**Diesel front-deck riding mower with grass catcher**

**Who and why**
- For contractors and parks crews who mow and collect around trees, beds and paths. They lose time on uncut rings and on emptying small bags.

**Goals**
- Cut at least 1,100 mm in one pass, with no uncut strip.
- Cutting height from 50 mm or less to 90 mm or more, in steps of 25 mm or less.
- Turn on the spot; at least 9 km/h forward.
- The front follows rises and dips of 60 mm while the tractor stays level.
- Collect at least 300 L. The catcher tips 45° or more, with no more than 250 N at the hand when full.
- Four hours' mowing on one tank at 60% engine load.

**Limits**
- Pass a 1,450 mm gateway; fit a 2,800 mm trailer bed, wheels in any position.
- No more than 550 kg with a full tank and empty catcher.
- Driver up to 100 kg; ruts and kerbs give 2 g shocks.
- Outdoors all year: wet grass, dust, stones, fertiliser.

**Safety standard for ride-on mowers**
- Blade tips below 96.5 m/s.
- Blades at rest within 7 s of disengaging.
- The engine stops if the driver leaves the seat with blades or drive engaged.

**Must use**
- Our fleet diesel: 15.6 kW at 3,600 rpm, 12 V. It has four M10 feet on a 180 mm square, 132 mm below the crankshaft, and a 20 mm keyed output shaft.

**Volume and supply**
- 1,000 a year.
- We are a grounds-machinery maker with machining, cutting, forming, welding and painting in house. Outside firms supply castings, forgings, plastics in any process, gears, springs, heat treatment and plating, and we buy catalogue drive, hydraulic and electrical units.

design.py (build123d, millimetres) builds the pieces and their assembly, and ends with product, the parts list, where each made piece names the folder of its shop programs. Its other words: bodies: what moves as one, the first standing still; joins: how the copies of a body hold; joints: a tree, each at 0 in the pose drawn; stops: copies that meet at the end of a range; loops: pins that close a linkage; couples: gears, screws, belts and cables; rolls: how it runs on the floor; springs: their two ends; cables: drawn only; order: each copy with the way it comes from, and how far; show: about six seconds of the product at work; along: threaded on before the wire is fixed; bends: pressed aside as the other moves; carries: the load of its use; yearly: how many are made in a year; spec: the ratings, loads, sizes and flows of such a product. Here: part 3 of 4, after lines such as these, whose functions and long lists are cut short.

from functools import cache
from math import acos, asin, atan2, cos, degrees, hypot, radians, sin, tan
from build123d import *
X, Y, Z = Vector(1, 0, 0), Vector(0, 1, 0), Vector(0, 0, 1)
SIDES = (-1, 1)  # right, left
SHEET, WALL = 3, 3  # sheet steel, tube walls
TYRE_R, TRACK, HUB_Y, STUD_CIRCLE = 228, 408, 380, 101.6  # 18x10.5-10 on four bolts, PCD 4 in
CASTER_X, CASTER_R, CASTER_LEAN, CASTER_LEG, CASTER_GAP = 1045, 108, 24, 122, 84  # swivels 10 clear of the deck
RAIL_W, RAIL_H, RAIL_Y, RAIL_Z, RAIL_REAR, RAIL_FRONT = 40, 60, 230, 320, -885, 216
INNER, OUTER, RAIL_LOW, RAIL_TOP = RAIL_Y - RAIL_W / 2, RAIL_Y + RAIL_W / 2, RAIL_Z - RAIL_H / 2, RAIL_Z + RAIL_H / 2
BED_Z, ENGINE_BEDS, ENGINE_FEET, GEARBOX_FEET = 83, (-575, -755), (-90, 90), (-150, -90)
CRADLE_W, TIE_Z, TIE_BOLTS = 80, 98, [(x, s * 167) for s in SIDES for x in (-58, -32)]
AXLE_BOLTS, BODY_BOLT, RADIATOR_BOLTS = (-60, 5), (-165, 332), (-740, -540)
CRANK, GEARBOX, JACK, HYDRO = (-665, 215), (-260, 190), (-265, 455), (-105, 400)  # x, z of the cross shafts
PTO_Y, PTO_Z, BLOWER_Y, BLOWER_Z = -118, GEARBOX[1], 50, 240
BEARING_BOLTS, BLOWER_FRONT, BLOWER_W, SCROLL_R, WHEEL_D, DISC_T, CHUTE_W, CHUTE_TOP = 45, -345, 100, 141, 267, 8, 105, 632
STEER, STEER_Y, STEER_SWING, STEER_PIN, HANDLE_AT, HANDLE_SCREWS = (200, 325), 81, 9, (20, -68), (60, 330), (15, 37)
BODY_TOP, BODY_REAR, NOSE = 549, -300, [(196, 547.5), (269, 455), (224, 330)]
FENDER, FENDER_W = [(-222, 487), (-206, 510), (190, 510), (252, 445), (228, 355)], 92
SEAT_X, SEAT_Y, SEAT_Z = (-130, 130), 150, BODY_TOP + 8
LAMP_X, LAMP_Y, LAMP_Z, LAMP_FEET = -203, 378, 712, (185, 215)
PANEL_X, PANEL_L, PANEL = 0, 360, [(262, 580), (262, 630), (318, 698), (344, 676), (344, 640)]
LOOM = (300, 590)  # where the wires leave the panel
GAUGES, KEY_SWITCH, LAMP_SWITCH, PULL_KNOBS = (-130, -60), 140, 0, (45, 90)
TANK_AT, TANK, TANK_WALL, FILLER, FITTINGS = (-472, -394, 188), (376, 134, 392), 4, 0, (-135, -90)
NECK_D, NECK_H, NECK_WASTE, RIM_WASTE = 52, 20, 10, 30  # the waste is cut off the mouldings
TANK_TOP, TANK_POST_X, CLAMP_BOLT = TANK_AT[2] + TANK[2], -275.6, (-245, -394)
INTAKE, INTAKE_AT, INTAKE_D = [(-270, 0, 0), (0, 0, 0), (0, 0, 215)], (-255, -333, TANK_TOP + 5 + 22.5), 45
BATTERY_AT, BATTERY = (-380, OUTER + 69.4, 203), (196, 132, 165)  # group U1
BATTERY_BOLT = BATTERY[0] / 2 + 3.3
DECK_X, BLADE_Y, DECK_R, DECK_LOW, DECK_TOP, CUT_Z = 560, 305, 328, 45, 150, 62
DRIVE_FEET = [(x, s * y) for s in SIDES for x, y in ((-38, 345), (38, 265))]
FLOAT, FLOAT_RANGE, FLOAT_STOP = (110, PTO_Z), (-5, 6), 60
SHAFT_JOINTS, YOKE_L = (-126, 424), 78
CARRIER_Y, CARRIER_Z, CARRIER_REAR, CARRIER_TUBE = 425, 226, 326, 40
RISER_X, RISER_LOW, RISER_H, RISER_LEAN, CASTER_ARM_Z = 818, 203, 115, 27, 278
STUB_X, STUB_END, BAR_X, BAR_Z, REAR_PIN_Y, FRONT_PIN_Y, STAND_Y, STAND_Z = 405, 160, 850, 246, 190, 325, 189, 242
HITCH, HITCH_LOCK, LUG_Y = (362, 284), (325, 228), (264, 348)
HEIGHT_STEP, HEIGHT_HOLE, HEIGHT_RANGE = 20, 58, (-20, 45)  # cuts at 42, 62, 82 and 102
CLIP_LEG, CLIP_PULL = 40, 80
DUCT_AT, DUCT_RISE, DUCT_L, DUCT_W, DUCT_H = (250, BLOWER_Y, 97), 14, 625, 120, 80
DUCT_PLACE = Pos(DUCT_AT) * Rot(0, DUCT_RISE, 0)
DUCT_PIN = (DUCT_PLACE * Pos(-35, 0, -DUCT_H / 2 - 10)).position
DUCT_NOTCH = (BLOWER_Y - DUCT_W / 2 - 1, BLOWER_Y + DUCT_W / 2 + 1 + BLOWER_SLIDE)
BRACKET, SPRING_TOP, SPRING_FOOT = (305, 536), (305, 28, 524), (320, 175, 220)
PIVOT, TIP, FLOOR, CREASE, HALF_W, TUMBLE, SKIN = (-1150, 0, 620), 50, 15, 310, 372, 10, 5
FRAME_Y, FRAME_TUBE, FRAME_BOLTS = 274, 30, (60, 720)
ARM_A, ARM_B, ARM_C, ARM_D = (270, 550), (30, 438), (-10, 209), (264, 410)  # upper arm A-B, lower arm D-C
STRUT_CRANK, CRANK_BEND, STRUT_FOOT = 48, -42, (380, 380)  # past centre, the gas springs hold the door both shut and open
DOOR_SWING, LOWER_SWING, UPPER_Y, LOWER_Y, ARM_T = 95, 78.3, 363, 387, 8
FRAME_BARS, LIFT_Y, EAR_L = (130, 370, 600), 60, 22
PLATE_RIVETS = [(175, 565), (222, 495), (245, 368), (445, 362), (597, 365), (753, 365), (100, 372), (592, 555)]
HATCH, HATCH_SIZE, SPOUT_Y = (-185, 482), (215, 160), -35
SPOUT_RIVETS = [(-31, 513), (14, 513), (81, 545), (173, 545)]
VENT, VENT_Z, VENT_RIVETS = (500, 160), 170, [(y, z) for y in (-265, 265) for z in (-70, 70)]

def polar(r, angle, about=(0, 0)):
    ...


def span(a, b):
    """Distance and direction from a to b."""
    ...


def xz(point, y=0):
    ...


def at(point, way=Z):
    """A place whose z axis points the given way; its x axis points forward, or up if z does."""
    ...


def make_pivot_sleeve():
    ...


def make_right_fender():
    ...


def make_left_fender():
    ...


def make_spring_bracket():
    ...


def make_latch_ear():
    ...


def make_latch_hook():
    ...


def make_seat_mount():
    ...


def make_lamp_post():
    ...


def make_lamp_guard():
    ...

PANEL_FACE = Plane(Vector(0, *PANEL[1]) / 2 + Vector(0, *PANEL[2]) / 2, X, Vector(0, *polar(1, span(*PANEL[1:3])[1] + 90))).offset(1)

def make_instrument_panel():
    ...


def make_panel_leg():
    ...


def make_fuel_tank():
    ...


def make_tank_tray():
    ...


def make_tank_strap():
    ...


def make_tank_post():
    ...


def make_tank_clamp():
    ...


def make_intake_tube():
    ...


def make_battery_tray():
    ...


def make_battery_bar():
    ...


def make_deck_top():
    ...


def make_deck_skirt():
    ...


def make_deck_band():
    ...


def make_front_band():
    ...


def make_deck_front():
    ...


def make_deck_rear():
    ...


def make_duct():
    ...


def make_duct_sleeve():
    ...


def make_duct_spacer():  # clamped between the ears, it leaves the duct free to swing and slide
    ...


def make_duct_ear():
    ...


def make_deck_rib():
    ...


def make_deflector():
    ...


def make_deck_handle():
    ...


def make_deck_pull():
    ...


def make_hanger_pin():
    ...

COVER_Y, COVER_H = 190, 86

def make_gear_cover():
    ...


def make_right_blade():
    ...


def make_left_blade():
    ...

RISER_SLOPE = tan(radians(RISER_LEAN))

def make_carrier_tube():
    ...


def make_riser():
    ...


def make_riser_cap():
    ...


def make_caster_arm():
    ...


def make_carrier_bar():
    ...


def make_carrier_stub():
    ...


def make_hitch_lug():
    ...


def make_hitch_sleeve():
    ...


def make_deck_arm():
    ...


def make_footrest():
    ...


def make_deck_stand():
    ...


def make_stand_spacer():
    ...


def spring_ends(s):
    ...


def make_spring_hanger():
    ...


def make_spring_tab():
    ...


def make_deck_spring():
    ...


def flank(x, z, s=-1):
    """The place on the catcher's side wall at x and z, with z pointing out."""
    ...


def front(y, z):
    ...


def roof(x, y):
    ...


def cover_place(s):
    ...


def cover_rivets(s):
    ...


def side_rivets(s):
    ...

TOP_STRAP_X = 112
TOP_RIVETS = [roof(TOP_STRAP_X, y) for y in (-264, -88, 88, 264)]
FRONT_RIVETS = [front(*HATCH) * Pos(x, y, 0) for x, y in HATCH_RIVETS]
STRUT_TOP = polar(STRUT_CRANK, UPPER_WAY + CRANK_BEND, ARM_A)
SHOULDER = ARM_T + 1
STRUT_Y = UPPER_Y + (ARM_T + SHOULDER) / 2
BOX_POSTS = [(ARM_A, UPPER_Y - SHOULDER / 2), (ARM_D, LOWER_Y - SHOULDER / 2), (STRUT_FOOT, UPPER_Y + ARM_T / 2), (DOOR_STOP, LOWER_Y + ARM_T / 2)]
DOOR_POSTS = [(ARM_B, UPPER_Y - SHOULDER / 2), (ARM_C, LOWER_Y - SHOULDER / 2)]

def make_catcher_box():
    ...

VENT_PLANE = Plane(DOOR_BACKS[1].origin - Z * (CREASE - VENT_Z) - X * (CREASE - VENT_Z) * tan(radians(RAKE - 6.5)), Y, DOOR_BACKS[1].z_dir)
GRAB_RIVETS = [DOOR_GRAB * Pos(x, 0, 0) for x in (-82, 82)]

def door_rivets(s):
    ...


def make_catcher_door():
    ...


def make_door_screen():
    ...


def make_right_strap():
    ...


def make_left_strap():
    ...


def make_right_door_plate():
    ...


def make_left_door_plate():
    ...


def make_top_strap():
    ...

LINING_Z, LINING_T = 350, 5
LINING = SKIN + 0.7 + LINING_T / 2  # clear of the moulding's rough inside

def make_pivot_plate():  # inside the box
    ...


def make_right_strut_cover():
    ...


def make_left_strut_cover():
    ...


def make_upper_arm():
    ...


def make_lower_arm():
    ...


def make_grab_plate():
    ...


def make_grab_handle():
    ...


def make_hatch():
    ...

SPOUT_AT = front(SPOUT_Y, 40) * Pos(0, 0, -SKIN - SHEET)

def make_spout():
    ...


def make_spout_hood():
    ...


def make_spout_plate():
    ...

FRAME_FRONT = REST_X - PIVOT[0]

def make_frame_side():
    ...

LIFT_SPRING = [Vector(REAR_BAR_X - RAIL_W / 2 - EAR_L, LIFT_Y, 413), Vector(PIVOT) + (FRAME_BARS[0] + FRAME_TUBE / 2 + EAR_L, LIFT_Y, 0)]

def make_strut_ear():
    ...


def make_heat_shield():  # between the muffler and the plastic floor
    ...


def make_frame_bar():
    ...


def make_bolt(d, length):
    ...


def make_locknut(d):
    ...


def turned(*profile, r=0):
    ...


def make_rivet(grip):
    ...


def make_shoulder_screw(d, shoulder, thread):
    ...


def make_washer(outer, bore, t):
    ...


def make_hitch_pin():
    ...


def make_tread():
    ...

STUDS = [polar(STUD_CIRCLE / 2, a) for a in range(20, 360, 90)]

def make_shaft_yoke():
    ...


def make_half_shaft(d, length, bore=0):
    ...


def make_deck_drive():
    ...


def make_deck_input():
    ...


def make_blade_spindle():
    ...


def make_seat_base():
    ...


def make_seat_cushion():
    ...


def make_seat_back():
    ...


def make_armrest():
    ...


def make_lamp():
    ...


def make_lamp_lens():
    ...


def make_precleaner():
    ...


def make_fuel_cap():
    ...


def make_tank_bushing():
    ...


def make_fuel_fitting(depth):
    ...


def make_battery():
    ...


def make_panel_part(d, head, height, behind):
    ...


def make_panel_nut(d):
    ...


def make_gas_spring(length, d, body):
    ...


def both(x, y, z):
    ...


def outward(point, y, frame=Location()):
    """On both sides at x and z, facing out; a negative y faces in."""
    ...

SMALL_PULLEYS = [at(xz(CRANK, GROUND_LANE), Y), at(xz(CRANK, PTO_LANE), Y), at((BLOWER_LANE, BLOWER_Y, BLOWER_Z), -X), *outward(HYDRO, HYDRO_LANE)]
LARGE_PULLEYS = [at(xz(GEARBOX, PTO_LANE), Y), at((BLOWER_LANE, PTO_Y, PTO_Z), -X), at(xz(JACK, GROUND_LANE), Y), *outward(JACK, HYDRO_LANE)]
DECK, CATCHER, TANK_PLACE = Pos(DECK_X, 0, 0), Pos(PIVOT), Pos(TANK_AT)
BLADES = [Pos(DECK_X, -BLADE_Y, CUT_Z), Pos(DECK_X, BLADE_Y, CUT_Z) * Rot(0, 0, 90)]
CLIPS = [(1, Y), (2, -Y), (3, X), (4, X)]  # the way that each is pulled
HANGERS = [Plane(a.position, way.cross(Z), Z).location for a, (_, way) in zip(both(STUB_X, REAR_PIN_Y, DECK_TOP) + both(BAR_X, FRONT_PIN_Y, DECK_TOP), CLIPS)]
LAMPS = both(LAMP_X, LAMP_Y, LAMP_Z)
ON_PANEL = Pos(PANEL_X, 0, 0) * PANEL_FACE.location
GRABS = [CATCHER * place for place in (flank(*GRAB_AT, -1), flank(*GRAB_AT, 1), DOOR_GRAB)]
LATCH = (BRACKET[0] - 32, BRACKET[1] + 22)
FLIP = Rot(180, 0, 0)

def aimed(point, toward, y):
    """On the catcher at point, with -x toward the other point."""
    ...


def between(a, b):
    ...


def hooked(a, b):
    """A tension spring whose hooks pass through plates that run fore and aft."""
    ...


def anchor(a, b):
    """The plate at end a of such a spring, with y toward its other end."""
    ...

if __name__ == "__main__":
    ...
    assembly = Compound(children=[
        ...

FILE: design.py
        Pos(0, -OUTER - SHEET - FENDER_W / 2, FENDER[1][1]) * make_right_fender(),  # Right fender-1
        Pos(0, OUTER + SHEET + FENDER_W / 2, FENDER[1][1]) * make_left_fender(),  # Left fender-1
        *[a * make_bolt(10, 60) for point in (STEER, BODY_BOLT) for a in outward(point, OUTER + SHEET)],  # Body bolt
        *[a * make_locknut(10) for a in outward(BODY_BOLT, -INNER)],  # Body nut
        Pos(xz(BRACKET)) * make_spring_bracket(),  # Spring bracket-1
        *[anchor(*spring_ends(s)) * make_spring_hanger() for s in SIDES],  # Spring hanger
        Pos(xz(LATCH, -5)) * make_latch_ear(),  # Latch ear-1
        Pos(xz(LATCH)) * make_latch_hook(),  # Latch hook-1
        at(xz(LATCH, -7), -Y) * make_bolt(8, 20),  # Latch bolt-1

        at(xz(LATCH, 3), Y) * make_locknut(8),  # Latch nut-1
        *[Pos(x, 0, BODY_TOP) * make_seat_mount() for x in SEAT_X],  # Seat mount
        Pos(0, 0, SEAT_Z) * make_seat_base(),  # Seat base-1
        Pos(0, 0, SEAT_Z) * make_seat_cushion(),  # Seat cushion-1
        Pos(0, 0, SEAT_Z) * make_seat_back(),  # Seat back-1
        *[a * make_armrest() for a in both(-205, 243, SEAT_Z + 295)],  # Armrest
        *[a * FLIP * make_bolt(8, 25) for x in SEAT_X for a in both(x, SEAT_Y, BODY_TOP - SHEET)],  # Seat bolt
        *[Pos(LAMP_X, 0, BODY_TOP) * Rot(0, 0, 90 - 90 * s) * make_lamp_post() for s in SIDES],  # Lamp post
        *[a * make_lamp_guard() for a in LAMPS],  # Lamp guard
        *[a * make_lamp() for a in LAMPS],  # Lamp
        *[a * make_lamp_lens() for a in LAMPS],  # Lamp lens
        *[a * Pos(0, 0, -6) * FLIP * make_bolt(8, 16) for a in LAMPS],  # Lamp bolt
        *[a * make_bolt(8, 20) for y in LAMP_FEET for a in both(LAMP_X, y, BODY_TOP + 6)],  # Post bolt

        *[a * FLIP * make_locknut(8) for y in LAMP_FEET for a in both(LAMP_X, y, BODY_TOP - SHEET)],  # Post nut
        Pos(PANEL_X, *PANEL[0]) * make_instrument_panel(),  # Instrument panel-1
        *[Pos(PANEL_X + s * (PANEL_L + SHEET) / 2, *PANEL[0]) * make_panel_leg() for s in SIDES],  # Panel leg
        at((PANEL_X - (PANEL_L + SHEET) / 2, *LOOM), X) * turned((9, -4), (15, -4), (15, -1.5), (12, -1.5), (12, 1.5), (15, 1.5), (15, 4), (9, 4)),  # Grommet-1
        *[ON_PANEL * Pos(x, 0, 0) * make_panel_part(52, 58, 7, 30) for x in GAUGES],  # Gauge
        ON_PANEL * Pos(KEY_SWITCH, 0, 0) * make_panel_part(19, 26, 14, 35),  # Key switch-1
        ON_PANEL * Pos(LAMP_SWITCH, 0, 0) * make_panel_part(12, 15, 20, 22),  # Lamp switch-1
        *[ON_PANEL * Pos(x, 0, 0) * make_panel_part(12, 26, 22, 35) for x in PULL_KNOBS],  # Pull control
        *[ON_PANEL * Pos(x, 0, -7) * make_washer(60, 52, 5) for x in GAUGES],  # Gauge ring
        ON_PANEL * Pos(KEY_SWITCH, 0, -7) * make_panel_nut(19),  # Key switch nut-1
        *[ON_PANEL * Pos(x, 0, -7) * make_panel_nut(12) for x in (LAMP_SWITCH, *PULL_KNOBS)],  # Panel nut

        TANK_PLACE * make_fuel_tank(),  # Fuel tank-1
        TANK_PLACE * Pos(FILLER, 0, TANK[2] + NECK_H) * make_fuel_cap(),  # Fuel cap-1
        *[TANK_PLACE * Pos(x, 0, TANK[2]) * make_tank_bushing() for x in FITTINGS],  # Tank bushing
        TANK_PLACE * Pos(FITTINGS[0], 0, TANK[2]) * make_fuel_fitting(TANK[2] - 12),  # Fuel pickup-1
        TANK_PLACE * Pos(FITTINGS[1], 0, TANK[2]) * make_fuel_fitting(20),  # Fuel return-1
        TANK_PLACE * make_tank_tray(),  # Tank tray-1
        TANK_PLACE * Pos(0, 0, 112) * make_tank_strap(),  # Tank strap-1
        Pos(TANK_POST_X, -RAIL_Y, RAIL_TOP) * make_tank_post(),  # Tank post-1
        Pos(*CLAMP_BOLT, TANK_TOP) * make_tank_clamp(),  # Tank clamp-1
        Pos(*CLAMP_BOLT, TANK_TOP + 5) * make_bolt(8, 20),  # Clamp bolt-1
        Pos(*CLAMP_BOLT, TANK_TOP - 6) * FLIP * make_locknut(8),  # Clamp nut-1
        Pos(INTAKE_AT) * make_intake_tube(),  # Intake tube-1
        Pos(INTAKE_AT) * Pos(INTAKE[-1]) * make_precleaner(),  # Precleaner-1
        Pos(BATTERY_AT) * make_battery_tray(),  # Battery tray-1
        Pos(BATTERY_AT) * make_battery(),  # Battery-1
        Pos(BATTERY_AT) * Pos(0, 0, BATTERY[2]) * make_battery_bar(),  # Battery bar-1
        *[Pos(BATTERY_AT) * Pos(s * BATTERY_BOLT, 0, BATTERY[2] + 4) * make_bolt(6, 180) for s in SIDES],  # Battery bolt
        *[Pos(BATTERY_AT) * Pos(s * BATTERY_BOLT, 0, -SHEET) * FLIP * make_locknut(6) for s in SIDES],  # Battery nut

        DECK * Pos(0, 0, DECK_TOP) * make_deck_top(),  # Deck top-1
        *[DECK * Pos(0, s * BLADE_Y, DECK_LOW) * Rot(0, 0, 90 - 90 * s) * make_deck_skirt() for s in SIDES],  # Deck skirt
        *[DECK * Pos(0, s * BLADE_Y, DECK_LOW) * Rot(0, 0, 90 - 90 * s) * make_deck_band() for s in SIDES],  # Deck band
        DECK * Pos(DECK_R, 0, DECK_LOW) * make_deck_front(),  # Deck front-1
        DECK * Pos(DECK_R, 0, DECK_LOW) * make_front_band(),  # Front band-1
        DECK * Pos(-DECK_R, 0, DECK_LOW) * make_deck_rear(),  # Deck rear-1
        DUCT_PLACE * make_duct(),  # Duct-1
        at(DUCT_PIN - Y * DUCT_W / 2, Y) * make_duct_sleeve(),  # Duct sleeve-1
        at((DUCT_PIN.X, DUCT_NOTCH[0], DUCT_PIN.Z), Y) * make_duct_spacer(),  # Duct spacer-1
        *[Pos(DUCT_PIN.X, y + s * 3, DUCT_PIN.Z) * make_duct_ear() for s, y in zip(SIDES, DUCT_NOTCH)],  # Duct ear
        at((DUCT_PIN.X, DUCT_NOTCH[0] - 6, DUCT_PIN.Z), -Y) * make_bolt(10, 160),  # Duct bolt-1
        at((DUCT_PIN.X, DUCT_NOTCH[1] + 6, DUCT_PIN.Z), Y) * make_locknut(10),  # Duct nut-1
        *[a * make_deck_rib() for a in both(DECK_X + 68, 290, DECK_TOP)],  # Deck rib
        *[DECK * Pos(0, s * BLADE_Y, 112) * Rot(90 + 90 * s, 0, 0) * Rot(0, 0, -48) * Pos(0, -DECK_R, 0) * make_deflector() for s in SIDES],  # Deflector
        *[a * make_deck_handle() for a in both(DECK_X - 15, 555, DECK_TOP + 5)],  # Deck handle
        Pos(DECK_X + 90, 0, DECK_TOP) * make_deck_pull(),  # Deck pull-1
        *[a * make_hanger_pin() for a in HANGERS],  # Hanger pin
        *[a * Pos(0, 0, HEIGHT_HOLE + (2 + k // 2) * HEIGHT_STEP) * make_hitch_pin() for k, a in enumerate(HANGERS)],  # Hitch pin
        DECK * Pos(0, 0, DECK_TOP) * make_deck_drive(),  # Deck drive-1
        at((DECK_X - 58, PTO_Y, PTO_Z), X) * make_deck_input(),  # Deck input-1
        *[a * make_blade_spindle() for a in BLADES],  # Blade spindle
        *[DECK * at((x, y, DECK_TOP - SHEET), -Z) * make_bolt(10, 20) for x, y in DRIVE_FEET],  # Drive bolt
        BLADES[0] * make_right_blade(),  # Right blade-1
        BLADES[1] * make_left_blade(),  # Left blade-1
        *[a * FLIP * make_washer(44, 13.5, 4) for a in BLADES],  # Blade washer
        *[a * FLIP * Pos(0, 0, 4) * make_bolt(12, 30) for a in BLADES],  # Blade bolt
        DECK * Pos(0, 0, DECK_TOP) * make_gear_cover(),  # Gear cover-1
        *[a * make_bolt(8, 16) for a in both(DECK_X, COVER_Y, DECK_TOP + COVER_H)],  # Cover bolt
        *[at((x, PTO_Y, PTO_Z), s * X) * make_shaft_yoke() for s, x in zip(SIDES, SHAFT_JOINTS)],  # Shaft yoke
        at((SHAFT_JOINTS[0], PTO_Y, PTO_Z), X) * make_half_shaft(30, 330, 22.2),  # Rear half shaft-1
        at((SHAFT_JOINTS[1], PTO_Y, PTO_Z), -X) * make_half_shaft(22, 400),  # Front half shaft-1
        *[a * tread for tread in [make_tread()] for a in both(DECK_X - 20, 272, DECK_TOP + COVER_H) + [b * Rot(0, 0, 90) for b in both(DECK_X + 145, 170, DECK_TOP)]
          + both(BAR_X - 6, 190, BAR_Z + CARRIER_TUBE / 2 + SHEET)],  # Tread

        *[a * make_carrier_tube() for a in both(CARRIER_REAR, CARRIER_Y, CARRIER_Z)],  # Carrier tube
        *[a * Rot(0, RISER_LEAN, 0) * make_riser() for a in both(RISER_X, CARRIER_Y, RISER_LOW)],  # Riser
        *[a * make_riser_cap() for a in both(RISER_X + RISER_H * RISER_SLOPE, CARRIER_Y, RISER_LOW + RISER_H)],  # Riser cap
        *[a * make_caster_arm() for a in both(CASTER_X, CARRIER_Y, CASTER_ARM_Z)],  # Caster arm
        Pos(BAR_X, 0, BAR_Z) * make_carrier_bar(),  # Carrier bar-1
        *[Pos(STUB_X, 0, CARRIER_Z) * Rot(0, 0, 90 - 90 * s) * make_carrier_stub() for s in SIDES],  # Carrier stub
        *[a * make_hitch_lug() for y in LUG_Y for a in both(STUB_X, y, CARRIER_Z)],  # Hitch lug
        *[a * make_hitch_sleeve() for a in outward(HITCH, LUG_Y[0] + 3)],  # Hitch sleeve
        *[anchor(*spring_ends(s)[::-1]) * make_spring_tab() for s in SIDES],  # Spring tab
        Pos(BAR_X, 0, BAR_Z + CARRIER_TUBE / 2) * make_footrest(),  # Footrest-1
        Pos(BAR_X + 49, 0, STAND_Z) * make_deck_stand(),  # Deck stand-1
        *[at((BAR_X + CARRIER_TUBE / 2, s * STAND_Y, STAND_Z), X) * make_stand_spacer() for s in SIDES],  # Stand spacer
        *[at((BAR_X + 52, s * STAND_Y, STAND_Z), X) * make_bolt(10, 90) for s in SIDES],  # Stand bolt
        *[at((BAR_X - CARRIER_TUBE / 2, s * STAND_Y, STAND_Z), -X) * make_locknut(10) for s in SIDES],  # Stand nut
        *[a * make_deck_arm() for a in both(FLOAT[0], LUG_Y[0] - 8, FLOAT[1])],  # Deck arm
        *[a * make_bolt(12, 120) for a in outward(HITCH, LUG_Y[1] + 3)],  # Hitch bolt
        *[a * make_bolt(12, 35) for a in outward(HITCH_LOCK, 13 - LUG_Y[0])],  # Lock bolt
        *[a * make_locknut(12) for a in outward(HITCH, 13 - LUG_Y[0]) + outward(HITCH_LOCK, LUG_Y[0] + 3)],  # Hitch nut
        *[a * make_shoulder_screw(16, 12, 12) for x in (0, FLOAT_STOP) for a in outward((FLOAT[0] + x, FLOAT[1]), OUTER + 12)],  # Arm screw
        *[hooked(*spring_ends(s)) * make_deck_spring() for s in SIDES],  # Deck spring

        *[CATCHER * a * make_frame_side() for a in both(0, FRAME_Y, 0)],  # Frame side
        *[CATCHER * Pos(x, 0, 0) * make_frame_bar() for x in (*FRAME_BARS, FRAME_FRONT)],  # Frame bar
        CATCHER * Pos(0, 0, -FRAME_TUBE / 2) * make_heat_shield(),  # Heat shield-1
        *[a * make_pivot_sleeve() for a in outward((0, 0), FRAME_Y - FRAME_TUBE / 2 - 1, CATCHER)],  # Pivot sleeve
        *[a * make_bolt(10, 55) for a in outward((0, 0), FRAME_Y + FRAME_TUBE / 2 + 1, CATCHER)],  # Pivot bolt
        *[a * make_locknut(10) for a in outward((0, 0), -OUTER, CATCHER)],  # Pivot nut
        CATCHER * make_catcher_box(),  # Catcher box-1
        *[CATCHER * a * make_washer(24, 8.4, 2) for x in FRAME_BOLTS for a in both(x, FRAME_Y, FLOOR + SKIN)],  # Box washer
        *[CATCHER * a * make_bolt(8, 50) for x in FRAME_BOLTS for a in both(x, FRAME_Y, FLOOR + SKIN + 2)],  # Box bolt
        *[CATCHER * a * FLIP * make_locknut(8) for x in FRAME_BOLTS for a in both(x, FRAME_Y, -FLOOR)],  # Box nut
        *[CATCHER * flank(0, LINING_Z, s) * Pos(0, 0, -LINING) * Rot(90 + 90 * s, 0, 0) * make_pivot_plate() for s in SIDES],  # Pivot plate
        CATCHER * make_right_strap(),  # Right strap-1
        CATCHER * make_left_strap(),  # Left strap-1
        CATCHER * roof(TOP_STRAP_X, 0) * make_top_strap(),  # Top strap-1
        CATCHER * cover_place(-1) * make_right_strut_cover(),  # Right strut cover-1
        CATCHER * cover_place(1) * make_left_strut_cover(),  # Left strut cover-1
        *[a * make_grab_plate() for a in GRABS],  # Grab plate
        *[a * Pos(0, 0, SHEET) * make_grab_handle() for a in GRABS],  # Grab handle
        CATCHER * front(*HATCH) * make_hatch(),  # Hatch-1
        CATCHER * SPOUT_AT * make_spout(),  # Spout-1
        CATCHER * SPOUT_AT * make_spout_hood(),  # Spout hood-1
        CATCHER * SPOUT_AT * make_spout_plate(),  # Spout plate-1
        *[CATCHER * a * Pos(0, 0, SHEET) * make_rivet(8) for a in side_rivets(-1) + side_rivets(1) + TOP_RIVETS + FRONT_RIVETS],  # Box rivet
        *[CATCHER * flank(*spot, s) * make_rivet(LINING + LINING_T / 2) for s in SIDES for spot in PLATE_RIVETS],  # Plate rivet
        *[CATCHER * front(*spot) * make_rivet(8) for spot in SPOUT_RIVETS],  # Spout rivet
        *[CATCHER * a * Pos(0, 0, SHEET) * make_rivet(LINING + LINING_T / 2 + SHEET) for s in SIDES for a in cover_rivets(s)],  # Cover rivet
        CATCHER * make_catcher_door(),  # Catcher door-1
        CATCHER * make_right_door_plate(),  # Right door plate-1
        CATCHER * make_left_door_plate(),  # Left door plate-1
        CATCHER * VENT_PLANE.offset(-SKIN - SHEET).location * make_door_screen(),  # Door screen-1
        *[CATCHER * a * make_rivet(8) for a in [b * Pos(0, 0, SHEET) for s in SIDES for b in door_rivets(s)] + [VENT_PLANE.location * Pos(*spot, 0) for spot in VENT_RIVETS]
          + [b * Pos(0, 0, SHEET) for b in GRAB_RIVETS]],  # Door rivet
        *[a * make_upper_arm() for a in aimed(ARM_A, ARM_B, UPPER_Y)],  # Upper arm
        *[a * make_lower_arm() for a in aimed(ARM_D, ARM_C, LOWER_Y)],  # Lower arm
        *[CATCHER * between(xz(STRUT_FOOT, s * STRUT_Y), xz(STRUT_TOP, s * STRUT_Y)) * make_gas_spring(span(STRUT_FOOT, STRUT_TOP)[0], 15, 95) for s in SIDES],  # Gas spring
        *[a * make_shoulder_screw(10, SHOULDER, 8) for point, face in [*BOX_POSTS[:3], *DOOR_POSTS, (STRUT_TOP, UPPER_Y + ARM_T / 2)] for a in outward(point, face + SHOULDER, CATCHER)],  # Door screw
        *[Pos(point - Y * (ARM_T + SHOULDER) / 2) * Rot(0, 180 * k, 0) * make_strut_ear() for k, point in enumerate(LIFT_SPRING)],  # Strut ear
        between(*LIFT_SPRING) * make_gas_spring((LIFT_SPRING[1] - LIFT_SPRING[0]).length, 22, 190),  # Lift spring-1
        *[at(point + Y * SHOULDER / 2, Y) * make_shoulder_screw(10, SHOULDER, 8) for point in LIFT_SPRING],  # Lift screw
    ])


# ---- The product

WHITE, BLACK, ZINC, RUBBER, PLASTIC, CAST = "#f1efe6 paint", "black paint", "zinc steel", "black rubber", "black plastic", "dark grey paint"
MADE = {
    ("mild steel S235", WHITE): "Rail, Cross member, Rear post, Rest post, Tail beam, Skid, Bearing plate, Arm mount, Spring eye, Louvre panel, Socket, Spindle collar,"
    " Caster spindle, Caster fork, Clutch sleeve, Speed tab, Body top, Body side, Right fender, Left fender, Spring bracket, Latch ear, Battery tray, Deck top, Deck skirt,"
    " Deck band, Deck front, Front band, Deck rear, Duct, Deck rib, Deflector, Deck handle, Deck pull, Hanger pin, Gear cover, Carrier tube, Riser, Riser cap, Caster arm, Carrier bar,"
    " Carrier stub, Hitch lug, Hitch sleeve, Spring tab, Footrest, Deck stand, Stand spacer, Deck arm, Seat mount, Crush sleeve, Axle sleeve, Spring hanger,"
    " Axle tie, Duct sleeve, Duct ear, Spring hook, Sensor tab, Module plate, Strut ear",
    ("structural steel S355", WHITE): "Tail fork, Tail spindle, Cradle",
    ("structural steel S355", BLACK): "Bumper, Clutch lever, Steering lever, Steering handle, Lamp post",
    ("structural steel S355", ZINC): "Tail axle",
    ("mild steel S235", BLACK): "Catcher stay, Roller plate, Pivot post, Blower back, Scroll, Chute wall, Blower face, Blower intake, Blower shaft, Blower disc, Blower paddle,"
    " Clutch crank, Idler arm, Steering hub, Speed lever, Stop bar, Lamp guard, Instrument panel, Panel leg, Tank tray,"
    " Tank strap, Tank post, Tank clamp, Intake tube, Battery bar, Frame side, Frame bar, Pivot plate, Right strap, Left strap, Top strap, Right strut cover, Left strut cover,"
    " Grab plate, Grab handle, Hatch, Spout, Spout hood, Spout plate, Right door plate, Left door plate, Door screen, Upper arm, Lower arm, Intake cover, Heat shield",
    ("mild steel S235", ZINC): "Spindle cap, Trim cam, Roller sleeve, Duct spacer, Pivot sleeve, Steering shaft, Steering link, Latch hook, Small pulley, Large pulley",
    ("steel C45", "blackened steel"): "Jackshaft",
    ("alloy steel 42CrMo4", "blackened steel"): "Right blade, Left blade",
    ("spring steel", "blackened steel"): "Deck spring, Steering spring, Idler spring",
    ("HDPE", "#f1efe6 plastic"): "Catcher box, Catcher door, Fuel tank",
}

STANDARD = {
    "ISO4017 M6x16": "Module bolt", "ISO4017 M6x120": "Tie bolt", "ISO4017 M8x16": "Lamp bolt, Cover bolt", "ISO4017 M8x20": "Latch bolt, Post bolt, Clamp bolt, Stop bolt",
    "ISO4017 M8x25": "Skid bolt, Seat bolt", "ISO4017 M8x50": "Box bolt", "ISO4017 M10x20": "Bearing bolt, Drive bolt", "ISO4017 M10x25": "Bed bolt",
    "ISO4017 M10x30": "Tail bolt, Axle tie bolt", "ISO4017 M10x35": "Speed bolt", "ISO4017 M10x160": "Duct bolt", "ISO4017 M10x55": "Radiator bolt, Pivot bolt", "ISO4017 M10x60": "Bumper bolt, Body bolt", "ISO4017 M10x65": "Idler bolt",
    "ISO4017 M10x80": "Axle bolt", "ISO4017 M10x90": "Stand bolt", "ISO4017 M12x20": "Lug bolt", "ISO4017 M12x30": "Blade bolt", "ISO4017 M12x35": "Lock bolt",
    "ISO4017 M12x60": "Roller bolt", "ISO4017 M12x110": "Caster bolt", "ISO4017 M12x120": "Hitch bolt", "ISO7040 M6": "Tie nut, Battery nut, Module nut",
    "ISO7040 M8": "Skid nut, Latch nut, Post nut, Clamp nut, Box nut, Stop nut", "ISO7040 M10": "Bumper nut, Idler nut, Speed nut, Body nut, Stand nut, Pivot nut, Duct nut",
    "ISO7040 M12": "Roller nut, Caster nut, Hitch nut", "ISO10642 M10x30": "Cap screw", "ISO7380 M6x12": "Handle screw", "ISO4026 M8x12": "Set screw, Collar screw, Cam screw",
    "RIVET 5x8": "Box rivet, Spout rivet, Door rivet", "RIVET 5x11": "Plate rivet", "RIVET 5x14": "Cover rivet",
}
pieces = {name: {"folder": name.lower().replace(" ", "_"), "material": material, "finish": finish} for (material, finish), names in MADE.items() for name in names.split(", ")}
pieces |= {name: {"bought": size} for size, names in STANDARD.items() for name in names.split(", ")}


def buy(what, material, **parts):
    """A bought unit and its parts, each (finish, grams, threads...)."""
    for name, (finish, grams, *threads) in parts.items():
        pieces[name.replace("_", " ")] = {"bought": what, "material": material, "finish": finish, "grams": grams, "threads": threads}


def thread(d, start, way, length, male=False, pitch=0):
    return {"male": male, "d": d, "pitch": pitch or {6: 1, 8: 1.25, 10: 1.5, 12: 1.75}[d], "from": list(Vector(start)), "to": list(Vector(start) + way * length)}


def axle_threads(s):
    return [thread(10, (x, s * RAIL_Y, RAIL_LOW - TYRE_R), -Z, 26) for x in AXLE_BOLTS] + [thread(10, (x, y, TIE_Z - TYRE_R), Z, 25) for x, y in TIE_BOLTS if s * y > 0]


FLANGE = [thread(10, (s * BEARING_BOLTS, 0, 0), Z, 14) for s in SIDES]
CONTROL = (ZINC, 300, thread(8, xz(STEER_PIN, -4), Y, 8))
buy("three-cylinder diesel engine 15.6 kW at 3600 rpm with 12 V starter, alternator, air cleaner and muffler", "cast iron", Crankshaft=("steel", 360),
    Engine=(CAST, 74000, *[thread(10, (x - CRANK[0], y, BED_Z - CRANK[1]), Z, 22) for x in ENGINE_BEDS for y in ENGINE_FEET]))
buy("radiator with fan 12 V 120 W", "aluminium", Radiator=(BLACK, 6000, *[thread(10, (s * 100, 0, 0), Y, 20) for s in SIDES]))
buy("hydrostatic transaxle 30:1 with parking lock", "aluminium", Right_transaxle=(CAST, 17000, *axle_threads(-1)), Left_transaxle=(CAST, 17000, *axle_threads(1)),
    Axle_hub=(BLACK, 2500, *[thread(12, stud, -Z, 15) for stud in STUDS]), Hydro_shaft=("steel", 300), Right_control_arm=CONTROL, Left_control_arm=CONTROL)
buy("right-angle gearbox 1:1 with through shaft, 15 kW, and spring-applied two-disc brake 12 V 16 N m", "aluminium", Blade_brake=(BLACK, 2200),
    Gearbox_input=("steel", 240), Gearbox_output=("steel", 1400),
    PTO_gearbox=(CAST, 4000, *[thread(10, (0, y - PTO_Y, BED_Z - PTO_Z), Z, 22) for y in GEARBOX_FEET]))
buy("twin-spindle mower gear drive 1:1, timed and counter-rotating", "aluminium", Deck_input=("steel", 250), Blade_spindle=("steel", 1100, thread(12, (0, 0, 0.5), Z, 31)),
    Deck_drive=(WHITE, 11000, *[thread(10, foot, Z, 25) for foot in DRIVE_FEET], *[thread(8, (0, s * COVER_Y, COVER_H - 2), -Z, 18) for s in SIDES]))
buy("guarded telescopic drive shaft with two universal joints and quick-release 20 mm hexagon ends, 100 N m", "steel",
    Shaft_yoke=(BLACK, 450), Rear_half_shaft=(BLACK, 1400), Front_half_shaft=(BLACK, 1500))
buy("flange bearing UCFL204, tapped, with locking collar", "steel", Flange_bearing=(CAST, 400, *FLANGE), Flange_bearing_ring=("steel", 100, thread(8, (0, 10, 27), Y, 9)))
buy("flanged double-row ball bearing 20 mm, with locking collar", "steel", Blower_bearing=(CAST, 700, *FLANGE), Blower_bearing_ring=("steel", 200, thread(8, (0, 10, 47), Y, 9)))
buy("flat idler pulley 60 mm with ball bearing", "steel", Idler_wheel=(ZINC, 250), Idler_race=("steel", 100))
buy("turf wheel 18x10.5-10, four bolts", "rubber", Drive_tyre=(RUBBER, 6500), Drive_rim=(WHITE, 4500))
buy("wheel 13x5.00-6 with bearings", "rubber", Tail_tyre=(RUBBER, 2000), Tail_rim=(WHITE, 1400))
buy("wheel 8.5x3-4 with bearings", "rubber", Caster_tyre=(RUBBER, 900), Caster_rim=(WHITE, 600))
buy("suspension seat with armrests and seat switch", "steel", Seat_cushion=(PLASTIC, 3000), Seat_back=(PLASTIC, 4000), Armrest=(PLASTIC, 800),
    Seat_base=(BLACK, 9000, *[thread(8, (x, s * SEAT_Y, 0), Z, 20) for x in SEAT_X for s in SIDES]))
buy("halogen work lamp 12 V 35 W", "steel", Lamp=(BLACK, 450, thread(8, (0, 0, 0), Z, 14)), Lamp_lens=("#f4f4f0 plastic", 80))
buy("V-belt, B section", "rubber", PTO_belt=(RUBBER, 230), Ground_belt=(RUBBER, 240), Hydro_belt=(RUBBER, 130), Blower_belt=(RUBBER, 130))
for name, shoulder in (("Link_screw", 7), ("Door_screw", SHOULDER), ("Lift_screw", SHOULDER)):
    buy(f"low-head shoulder screw 10 x {shoulder}, M8", "steel", **{name: (ZINC, 18, thread(8, (0, 0, -shoulder), -Z, 8, True))})
buy("low-head shoulder screw 16 x 12, M12", "steel", Arm_screw=(ZINC, 60, thread(12, (0, 0, -12), -Z, 12, True)))
buy("battery hold-down bolt M6x180", "steel", Battery_bolt=(ZINC, 40, thread(6, (0, 0, -140), -Z, 40, True)))
buy("parallel key DIN 6885 6x6x28", "steel", Key=("steel", 8))
buy("spring pin 4 x 24", "spring steel", Lever_pin=("blackened steel", 2))
buy("hitch pin clip 4 mm", "spring steel", Hitch_pin=(ZINC, 20))
buy("flanged bush 25 x 32 x 23", "sintered bronze", Bush=("bronze", 60))
buy("friction washer 38 x 10 x 2", "phenolic laminate", Friction_washer=("brown plastic", 3))
buy("washer DIN 440 for M12", "steel", Blade_washer=(ZINC, 45), Roller_washer=(ZINC, 45))
buy("gas spring 550 N, stroke 40, with eyes", "steel", Gas_spring=(BLACK, 150))
buy("two disc springs DIN 2093 A20, nested and pressed to 2400 N", "spring steel", Spring_washer=("blackened steel", 4))
buy("large washer 38 x 10.5 x 3", "steel", Backing_washer=(ZINC, 24))
buy("washer DIN 9021 for M8", "steel", Stop_washer=(ZINC, 6), Box_washer=(ZINC, 6))
buy("inductive proximity switch M12, 12 V, 4 mm range", "brass", Sensor=("chrome", 30, thread(12, (0, 0, 0), Z, 60, True, 1)))
buy("interlock module 12 V with relays and fuses 30 A and 10 A", "PA6", Interlock_module=(PLASTIC, 200))
buy("cable grommet 18 x 24 for 3 mm sheet", "rubber", Grommet=(RUBBER, 4))
buy("gas spring 700 N, stroke 150, with eyes", "steel", Lift_spring=(BLACK, 400))
buy("rubber roller 127 x 32", "rubber", Roller=(RUBBER, 450))
buy("rubber buffer for 40 mm square tube", "rubber", Buffer=(RUBBER, 45))
buy("self-adhesive anti-slip tread 130 x 52", "rubber", Tread=("dark grey plastic", 12))
buy("handle grip 14 mm", "rubber", Clutch_grip=(RUBBER, 50))
buy("vinyl grip for 20 x 4 flat bar", "rubber", Steering_grip=(RUBBER, 25))
buy("push-on lever knob", "rubber", Knob=(RUBBER, 50))
buy("precleaner for 45 mm tube, with clamp", "PP", Precleaner=(PLASTIC, 400))
buy("vented fuel cap", "HDPE", Fuel_cap=(PLASTIC, 50))
buy("tank bushing for a 12 mm hole", "rubber NBR", Tank_bushing=(RUBBER, 2))
buy("push-in tank fitting with 380 mm dip tube", "brass", Fuel_pickup=("brass", 120))
buy("push-in tank fitting", "brass", Fuel_return=("brass", 15))
buy("battery 12 V 340 A, group U1", "PP", Battery=(PLASTIC, 8000))
buy("panel gauge 52 mm, 12 V", "steel", Gauge=("chrome", 110, thread(52, (0, 0, 0), -Z, 30, True, 1.5)))
buy("key switch 12 V 30 A with circuit breaker", "zinc", Key_switch=("chrome", 90, thread(19, (0, 0, 0), -Z, 35, True, 1)))
buy("toggle switch 12 V 10 A", "steel", Lamp_switch=("chrome", 25, thread(12, (0, 0, 0), -Z, 22, True, 1)))
buy("locking push-pull cable control, for throttle or parking lock", "steel", Pull_control=(PLASTIC, 60, thread(12, (0, 0, 0), -Z, 35, True, 1)))
for name, d, pitch in (("Gauge_ring", 52, 1.5), ("Key_switch_nut", 19, 1), ("Panel_nut", 12, 1), ("Sensor_nut", 12, 1)):
    buy(f"panel nut M{d} x {pitch}", "brass", **{name: ("chrome", d // 2, thread(d, (0, 0, 0), Z, 5, pitch=pitch))})
pieces["Hitch pin"]["flexible"] = True
# Parts of bought units that are of another material than the rest
for material, names in {"steel": "Crankshaft, Axle hub, Hydro shaft, Right control arm, Left control arm, Blade brake, Gearbox input, Gearbox output, Deck input,"
                        " Blade spindle, Drive rim, Tail rim, Caster rim", "glass": "Lamp lens"}.items():
    for name in names.split(", "):
        pieces[name]["material"] = material

bodies, joins = {"frame": []}, []


def named(text):
    """"Rail-1:2, Skid" stands for Rail-1, Rail-2 and Skid-1; "Bush-1:5:2" for every second one."""
    names = []
    for item in text.split(", "):
        name, _, numbers = item.partition("-")
        first, last, step = ([int(n) for n in (numbers or "1").split(":")] + [0, 0])[:3]
        names += [name] if name[0] == "@" else [f"{name}-{n}" for n in range(first, max(first, last) + 1, step or 1)]
    return names


def put(text, way=Z, body=None, **joined):
    """A step of assembly: the copies, the way (or the moves) by which they come, their body and what they are joined to."""
    names = named(text)
    if body:
        bodies.setdefault(body, []).extend(names)
    joins.extend([name, other, kind] for kind, others in joined.items() for name in names for other in named(others))
    if way is None:
        return {"put": names}
    if isinstance(way, str):
        return {"put": names, "in_place": "wound"} if way == "wound" else {"put": names, "along": way}
    return {"put": names, "path": [list(move) for move in way]} if isinstance(way, list) else {"put": names, "from": list(way.normalized()), "travel": 1500}


def group(name, body, *steps):
    """Steps done aside; their copies belong to the body unless they name another."""
    taken = {copy for copies in bodies.values() for copy in copies}
    if body:
        bodies.setdefault(body, []).extend(copy for step in steps for copy in step.get("put", []) if copy[0] != "@" and copy not in taken)
    return {"group": name, "steps": list(steps)}


def each(steps):
    """The steps for the right side (s = -1, copies 1) and the left (s = 1, copies 2)."""
    return [step for s, n, side in ((-1, 1, "right"), (1, 2, "left")) for step in steps(s, n, side)]


def normal(place):
    return Plane(place).z_dir


def keyed(size, n, body, way=None, screw=None):
    """A key, its pulley and the set screw."""
    place, k = (SMALL_PULLEYS[n - 1], n) if size == "Small" else (LARGE_PULLEYS[n - 1], n + len(SMALL_PULLEYS))
    return [put(f"Key-{k}", Plane(place).x_dir, body), put(f"{size} pulley-{n}", way or normal(place), body), put(f"Set screw-{k}", screw or -Plane(place).x_dir, body)]


def riveted(name, first, places):
    return [put(f"{name}-{first + k}", normal(place)) for k, place in enumerate(places)]


def swivel(n, body):
    return [put(f"Bush-{2 * n - 1}", -Z, press=f"Socket-{n}"), put(f"Bush-{2 * n}", Z, press=f"Socket-{n}"), put(f"@{body}", -Z),
            put(f"Spindle cap-{n}", Z, body), put(f"Cap screw-{n}", Z, body)]


def aside(way, distance, out):
    return [way * distance, out * 1500]


# All welds are MIG fillets, made in a jig before the powder coat, and dressed flush where a part seats on them.
# Screws in tapped holes go in with thread locker.
chassis = [
    put("Rail", None), put("Cross member-1:2", Y, weld="Rail-1:2"), put("Rail-2", Y),
    *each(lambda s, n, side: [
        put(f"Rear post-{n}", weld=f"Rail-{n}, Cross member-3"), put(f"Rest post-{n}", weld=f"Rail-{n}"), put(f"Arm mount-{n}", -Z, weld=f"Rail-{n}"),
        put(f"Crush sleeve-{6 * n - 5}:{6 * n - 2}", s * Y, weld=f"Rail-{n}"), put(f"Crush sleeve-{6 * n - 1}:{6 * n}", s * Y, weld=f"Rear post-{n}"), put(f"Axle sleeve-{n}:4:2", weld=f"Rail-{n}"),
        put(f"Catcher stay-{n}", s * Y, weld=f"Rear post-{n}"), put(f"Pivot post-{n + 1}", s * Y, weld=f"Catcher stay-{n}"),
        put(f"Bearing plate-{n}", weld="Cross member-2"), put(f"Spring eye-{n}", weld="Cross member-1")]),
    put("Cross member-3"), put("Tail beam", -X, weld="Cross member-3"), put("Socket", -X, weld="Tail beam"),
    put("Cradle-1:3", -Z, weld="Rail-1:2"), put("Skid", -Z, weld="Cradle-1, Cradle-3"), put("Pivot post", -Y, weld="Rail-1"),
    put("Clutch sleeve, Spring hook", weld="Rail-1"), put("Sensor tab-1:2", aside(Y, 20, Z), weld="Rail-1"), put("Module plate", weld="Rail-2"),
    put("Strut ear-1", -X, weld="Cross member-3"), put("Speed tab", weld="Rail-1"), put("Louvre panel", weld="Rear post-1"), put("Battery tray", Y, weld="Rail-2"),
    put("Tank post", weld="Rail-1"), put("Tank strap", -Y, weld="Rail-1, Tank post"), put("Tank tray", weld="Tank strap"), put("Buffer-1", press="Rest post-1"), put("Buffer-2", press="Rest post-2"),
]
drive = [
    group("tail fork", "tail fork", put("Tail fork", None), put("Tail spindle", weld="Tail fork"), put("Spindle collar", weld="Tail spindle")), *swivel(1, "tail fork"),
    group("tail wheels", None, put("Tail axle", None, "tail fork"), *each(lambda s, n, side: [put(f"Tail tyre-{n}, Tail rim-{n}", s * Y, f"{side} tail wheel")])),
    put("@tail wheels", -Z), put("Tail bolt-1", -Y, "tail fork"), put("Tail bolt-2", Y, "tail fork"),
    put("Interlock module"), put("Module bolt-1:2", Y), put("Module nut-1:2", aside(-Y, 15, Z)), put("Radiator", Y), put("Radiator bolt-1:2", aside(-Y, 70, Z)),
    group("blower wheel", "blower wheel", put("Blower disc", None), put("Blower shaft", -X, weld="Blower disc"), put("Blower paddle-1:6", X, weld="Blower disc")),
    group("blower face", None, put("Blower face", None), put("Blower intake", X, weld="Blower face"), put("Intake cover", X, weld="Blower intake")),
    group("blower", None, put("Blower back", None), put("Scroll", X, weld="Blower back"), put("Chute wall", X, weld="Blower back, Scroll"),
          put("Blower bearing, Blower bearing ring", -X), put("Bearing bolt-5:6", X), put("@blower wheel", X), put("Collar screw-3", aside(-Z, 30, -X), "blower wheel"), *keyed("Small", 3, "blower wheel"),
          put("@blower face", X), put("Tie bolt-1:5", X), put("Tie nut-1:5", -X)),
    put("@blower", aside(-X, 20, Z)), put("Skid bolt-1:2", -Z), put("Skid nut-1:2", aside(Z, 16, -X * 0.03 + Y)),
    group("gearbox", None, put("PTO gearbox, Blade brake, Gearbox input, Gearbox output", None), *keyed("Large", 1, "gearbox input", -Y)),
    put("@gearbox", [Z, X * 250, *aside(Y, 20, X)]), put("Bed bolt-5:6", -Z), *keyed("Large", 2, "gearbox output", aside(-X, 45, Z), [-Z * 60, *aside(-X, 120, -Z)]),
    group("engine", None, put("Engine, Crankshaft", None), *keyed("Small", 1, "crankshaft", -Y), *keyed("Small", 2, "crankshaft", -Y)),
    put("@engine", aside(Y, 34, Z)), put("Bed bolt-1:4", -Z), put("Sensor-1:2", Y), put("Sensor nut-1:2", -Y), put("Sensor nut-3:4", Y),
    *each(lambda s, n, side: [
        group(f"{side} transaxle", None, put(f"{side.title()} transaxle, Axle hub-{n}, Hydro shaft-{n}, {side.title()} control arm", None), *keyed("Small", n + 3, f"{side} hydrostat", -s * Y)),
        put(f"@{side} transaxle", [-Z * 45, *aside(X, 28, -Z)]), put(f"Axle bolt-{n}:4:2")]),
    put("Axle tie", -Z), put("Axle tie bolt-1:4", -Z),
    group("jackshaft", None, put("Jackshaft", None, "jackshaft"), *keyed("Large", 4, "jackshaft"), *keyed("Large", 5, "jackshaft"),
          *each(lambda s, n, side: [put(f"Flange bearing-{n}, Flange bearing ring-{n}", s * Y), put(f"Collar screw-{n}", -s * Z, "jackshaft")]), *keyed("Large", 3, "jackshaft", -Y)),
    put("@jackshaft"), put("Bearing bolt-1:2", aside(Y, 30, Z)), put("Bearing bolt-3:4", aside(-Y, 30, Z)),
    put("Ground belt, Hydro belt-1:2, Blower belt", "wound"),  # all belts are endless, hung on their shafts before these go in, then rolled into the grooves
]
controls = [
    group("clutch lever", "clutch lever", put("Clutch lever", None), put("Clutch crank", Y, weld="Clutch lever"), put("Clutch grip", X, press="Clutch lever")),
    put("@clutch lever", [-Y * 54, X * 45, -Z * 1500]), put("Lever pin", aside(X, 24, Z), "clutch lever", press="Clutch lever"),
    group("idler", "idler arm", put("Idler arm", None), put("Idler wheel, Idler race", Y), put("Idler bolt", Y), put("Idler nut", -Y)),
    put("@idler", -Z), put("PTO belt", "wound"), put("Link screw-1", aside(-Y, 25, Z)), put("Link screw-2", aside(-Y, 25, -Z), "clutch lever"), put("Idler spring", -Y),
    *each(lambda s, n, side: [group(f"{side} lever", f"{side} lever", put(f"Steering hub-{n}", None), put(f"Steering lever-{n}", s * Y, weld=f"Steering hub-{n}"))]),
    group("steering", None, put("Steering shaft", None), put("@right lever", -Y), put("@left lever", Y)), put("@steering", X),
    *each(lambda s, n, side: [put(f"Steering link-{n}", aside(s * Y, 2, -Z), f"{side} link"), put(f"Link screw-{n + 2}", aside(s * Y, 20, X), f"{side} lever"),
                              put(f"Link screw-{n + 4}", aside(s * Y, 20, X - Z * 0.3), f"{side} control"), put(f"Steering spring-{n}")]),
    group("speed lever", "speed lever", put("Speed lever", None), put("Stop bar", Y, weld="Speed lever"), put("Trim cam-1", Y), put("Trim cam-2", Y), put("Cam screw-1:2")),
    put("Friction washer-2"), put("@speed lever"), put("Friction washer-1"), put("Backing washer"), put("Speed bolt", -Y), put("Spring washer", aside(Y, 20, X + Z)), put("Speed nut", aside(Y, 20, X + Z)),
]
body = [
    group("body", None, put("Body top", None), *each(lambda s, n, side: [put(f"Body side-{n}", s * Y, weld="Body top"), put(f"{side.title()} fender", s * Y, weld=f"Body side-{n}")]),
          put("Spring bracket", weld="Body top"), put("Spring hanger-1:2", X, weld="Spring bracket"), put("Latch ear", weld="Spring bracket"), put("Panel leg-1:2", weld="Left fender"), put("Instrument panel", weld="Panel leg-1:2"), put("Grommet", -X, snap="Panel leg-1"),
          put("Gauge-1:2, Key switch, Lamp switch, Pull control-1:2", PANEL_FACE.z_dir),
          put("Gauge ring-1:2, Key switch nut, Panel nut-1:3", [PANEL_FACE.z_dir * -34, *aside(-Z, 85, Y)]), put("Latch hook"), put("Latch bolt", -Y), put("Latch nut", Y),
          *each(lambda s, n, side: [group(f"{side} lamp post", None, put(f"Lamp post-{n}", None), put(f"Lamp guard-{n}", weld=f"Lamp post-{n}")), put(f"@{side} lamp post"),
                                    put(f"Lamp-{n}, Lamp lens-{n}", -X), put(f"Lamp bolt-{n}", aside(-Z, 30, s * Y))]),
          put("Post bolt-1:4"), put("Post nut-1:4", -Z), put("Seat mount-1:2"), put("Seat base, Seat cushion, Seat back, Armrest-1:2"), put("Seat bolt-1:4", -Z)),
    put("@body", X / 4 + Z), put("Knob", aside(Z, 30, X), "speed lever", press="Speed lever"),
    *[put(name, [-Z * 25, Y * 100, *aside(X, 112, -Z)]) for name in ("Stop washer-2", "Stop nut")], put("Stop washer-1", aside(Z, 10, -Y)), put("Stop bolt", aside(Z, 24, -Y)),
    *each(lambda s, n, side: [put(f"Body nut-{n}", aside(-X, 15, -Z)), put(f"Body bolt-{n}:4:2", s * Y),
                              group(f"{side} handle", f"{side} lever", put(f"Steering handle-{n}", None), put(f"Steering grip-{n}", f"Steering handle-{n}", press=f"Steering handle-{n}")),
                              put(f"@{side} handle"), put(f"Handle screw-{2 * n - 1}:{2 * n}", aside(-s * Y, 20, X), f"{side} lever")]),
    put("Fuel tank"), put("Tank bushing-1:2", snap="Fuel tank"), put("Fuel pickup", press="Tank bushing-1"), put("Fuel return", press="Tank bushing-2"),
    put("Fuel cap", press="Fuel tank"),  # it screws onto a moulded thread and seals on its gasket
    group("intake", None, put("Tank clamp", None), put("Intake tube", weld="Tank clamp")), put("@intake"), put("Clamp bolt", aside(Z, 30, -Y)), put("Clamp nut", aside(-Z, 20, -Y)),
    put("Battery"), put("Battery bar"), put("Battery bolt-1:2"), put("Battery nut-1:2", -Z),
]
deck = [
    group("housing", "housing", put("Deck top", None), put("Deck skirt-1:2", -Z, weld="Deck top"), put("Deck front, Deck rear", -Z, weld="Deck top, Deck skirt-1:2"),
          put("Duct ear-1:2", -X, weld="Deck rear"), put("Front band", X, weld="Deck front"),
          *each(lambda s, n, side: [put(f"Deck band-{n}", s * Y, weld=f"Deck skirt-{n}"), put(f"Deflector-{n}", s * Y - X, weld=f"Deck skirt-{n}")]),
          put("Deck rib-1:2, Deck handle-1:2, Deck pull, Hanger pin-1:4", weld="Deck top"), put("Deck drive, Deck input, Blade spindle-1:2"), put("Drive bolt-1:4", -Z),
          *each(lambda s, n, side: [put(f"{name}", -Z, f"{side} blade") for name in (f"{side.title()} blade", f"Blade washer-{n}", f"Blade bolt-{n}")]),
          put("Gear cover"), put("Cover bolt-1:2"), put("Tread-1:2", glue="Gear cover"), put("Tread-3:4", glue="Deck top")),
    *each(lambda s, n, side: [group(f"{side} caster", f"{side} caster", put(f"Caster fork-{n}", None), put(f"Caster spindle-{n}", weld=f"Caster fork-{n}"),
                                    put(f"Spindle collar-{n + 1}", weld=f"Caster spindle-{n}"), put(f"Caster tyre-{n}, Caster rim-{n}", -Z, f"{side} caster wheel"),
                                    put(f"Caster bolt-{n}", -Y), put(f"Caster nut-{n}", Y))]),
    group("deck", "deck", put("Carrier bar", None), put("Crush sleeve-13:14", X, weld="Carrier bar"),
          *each(lambda s, n, side: [
              put(f"Riser-{n}", s * Y, weld="Carrier bar"), put(f"Riser cap-{n}", weld=f"Riser-{n}"), put(f"Carrier tube-{n}", -X, weld=f"Riser-{n}"),
              put(f"Caster arm-{n}", X, weld=f"Riser-{n}"), put(f"Socket-{n + 1}", X, weld=f"Caster arm-{n}"), put(f"Carrier stub-{n}", weld=f"Carrier tube-{n}"),
              put(f"Hitch lug-{n}:4:2, Spring tab-{n}", -X, weld=f"Carrier stub-{n}"), put(f"Hitch sleeve-{n}")]),
          put("Footrest", weld="Carrier bar"), put("Tread-5:6", glue="Footrest"),
          *each(lambda s, n, side: [put(f"Deck arm-{n}", -X), put(f"Hitch bolt-{n}", s * Y), put(f"Hitch nut-{n}", aside(-s * Y, 20, Z)), put(f"Lock bolt-{n}", aside(-s * Y, 40, Z)),
                                    put(f"Hitch nut-{n + 2}", aside(s * Y, 20, -X)), *swivel(n + 1, f"{side} caster")]),
          put("Stand spacer-1:2", X), put("Deck stand", X), put("Stand nut-1:2", -Z), put("Stand bolt-1:2", X), put("@housing", -Z),
          *[put(f"Hitch pin-{n}", aside(way, CLIP_PULL, Z), f"clip {n}") for n, way in CLIPS]),
    group("duct", "duct", put("Duct", None), put("Duct sleeve", -Z, weld="Duct"), put("Duct spacer", Y, "housing")), put("@duct", xz(polar(1, -DUCT_RISE))),
    put("Shaft yoke-1:2, Rear half shaft, Front half shaft", X), put("@deck", X), put("Duct bolt", -Y), put("Duct nut", Y),
    *each(lambda s, n, side: [put(f"Arm screw-{n}:4:2", s * Y), put(f"Deck spring-{n}", X + Z)]),
    *each(lambda s, n, side: [put(f"Drive tyre-{n}, Drive rim-{n}", s * Y, f"{side} wheel"), put(f"Lug bolt-{4 * n - 3}:{4 * n}", s * Y, f"{side} wheel")]),
]
catcher = [
    group("bumper", None, put("Bumper", None), put("Roller plate-1:2", -Z, weld="Bumper"), put("Roller-1", -Z, "right roller"), put("Roller-2", -Z, "left roller"),
          put("Roller sleeve-1:2", -Z), put("Roller washer-1:2", -Z), put("Roller bolt-1:2", -Z), put("Roller nut-1:2")),
    put("@bumper"), *each(lambda s, n, side: [put(f"Bumper bolt-{n}:4:2", s * Y), put(f"Bumper nut-{n}:4:2", aside(-s * Y, 20, Z))]),
    *each(lambda s, n, side: [
        group(f"{side} pivot plate", "catcher", put(f"Pivot plate-{n}", None), put(f"Pivot post-{4 * n}:{4 * n + 3}", s * Y, weld=f"Pivot plate-{n}")),
        group(f"{side} grab", "catcher", put(f"Grab plate-{n}", None), put(f"Grab handle-{n}", s * Y, weld=f"Grab plate-{n}")),
        group(f"{side} door plate", "door", put(f"{side.title()} door plate", None), put(f"Pivot post-{10 + 2 * n}:{11 + 2 * n}", s * Y, weld=f"{side.title()} door plate"))]),
    group("spout", "catcher", put("Spout plate", None), put("Spout", -X, weld="Spout plate"), put("Spout hood", Plane(SPOUT_AT).y_dir, weld="Spout")),
    group("door grab", "door", put("Grab plate-3", None), put("Grab handle-3", -X, weld="Grab plate-3")),
    group("door", "door", put("Catcher door", None), put("Door screen", X), put("@door grab", -X), *riveted("Door rivet", 9, [VENT_PLANE.location] * 6),
          *each(lambda s, n, side: [put(f"@{side} door plate", s * Y), *riveted("Door rivet", 4 * n - 3, door_rivets(s))])),

    group("catcher", "catcher", put("Frame side-1", None), put("Frame bar-1:4", Y, weld="Frame side-1:2"), put("Frame side-2", Y),
          put("Heat shield", -Z, weld="Frame bar-2:3"), put("Strut ear-2", weld="Frame bar-1"),
          put("Catcher box"), put("Box washer-1:4", aside(Z, 70, -X)), put("Box bolt-1:4", aside(Z, 70, -X)), put("Box nut-1:4", -Z), put("@spout", -X),
          *riveted("Spout rivet", 1, [front(*spot) for spot in SPOUT_RIVETS]), put("Top strap"), put("Hatch", X, stake="Box rivet-19:24"), *riveted("Box rivet", 15, TOP_RIVETS + FRONT_RIVETS),
          *each(lambda s, n, side: [put(f"@{side} pivot plate", aside(-s * Y, 110, -X)), put(f"{side.title()} strap, @{side} grab", s * Y),
                                    *riveted("Plate rivet", 8 * n - 7, [flank(*spot, s) for spot in PLATE_RIVETS]), *riveted("Box rivet", 7 * n - 6, side_rivets(s))])),
    put("@catcher", aside(Z, 30, -X)), *each(lambda s, n, side: [put(f"Pivot sleeve-{n}", s * Y), put(f"Pivot bolt-{n}", s * Y), put(f"Pivot nut-{n}", aside(-s * Y, 20, -Z))]), 
    put("Lift spring", aside(Y, 12, -Z)), put("Lift screw-1", aside(Y, 25, -Z)), put("Lift screw-2", [Y * 25, *aside(-Z, 100, -X)], "catcher"), put("@door", -X), put("Precleaner", clamp="Intake tube"),
    *each(lambda s, n, side: [
        put(f"Upper arm-{n}", s * Y, f"{side} upper arm"), put(f"Lower arm-{n}", s * Y, f"{side} lower arm"), put(f"Gas spring-{n}", s * Y, "catcher"),
        put(f"Door screw-{n}:6:2", s * Y, "catcher"), put(f"Door screw-{n + 6}:10:2", s * Y, "door"), put(f"Door screw-{n + 10}", s * Y, f"{side} upper arm"),
        put(f"{side.title()} strut cover", s * Y, "catcher"), *[put(f"Cover rivet-{3 * n - k}", normal(cover_place(s)), "catcher") for k in range(3)]]),
]
# Moving parts of bought units
for name, parts in {"crankshaft": "Crankshaft", "gearbox input": "Gearbox input", "gearbox output": "Gearbox output, Shaft yoke-1", "deck shaft": "Deck input, Shaft yoke-2",
                    "shaft tube": "Rear half shaft", "shaft bar": "Front half shaft",
                    "blower wheel": "Blower bearing ring", "jackshaft": "Flange bearing ring-1:2", "idler": "Idler wheel", "right blade": "Blade spindle-1", "left blade": "Blade spindle-2",
                    "right wheel": "Axle hub-1", "left wheel": "Axle hub-2", "right hydrostat": "Hydro shaft-1", "left hydrostat": "Hydro shaft-2",
                    "right control": "Right control arm", "left control": "Left control arm"}.items():
    bodies = {key: [copy for copy in copies if copy not in named(parts)] for key, copies in bodies.items()}
    bodies.setdefault(name, []).extend(named(parts))


def hinge(name, on, point, axis=Y, limits=None, **more):
    return {"name": name, "type": "hinge", "on": on, "moves": name, "at": list(Vector(point)), "axis": list(axis), **({"range": limits} if limits else {}), **more}


def on_catcher(point, y):
    return list(Vector(PIVOT) + xz(point, y))


def couple(follows, drive, pair, **how):
    return {"follows": follows, "drive": drive, "between": named(pair), **how}
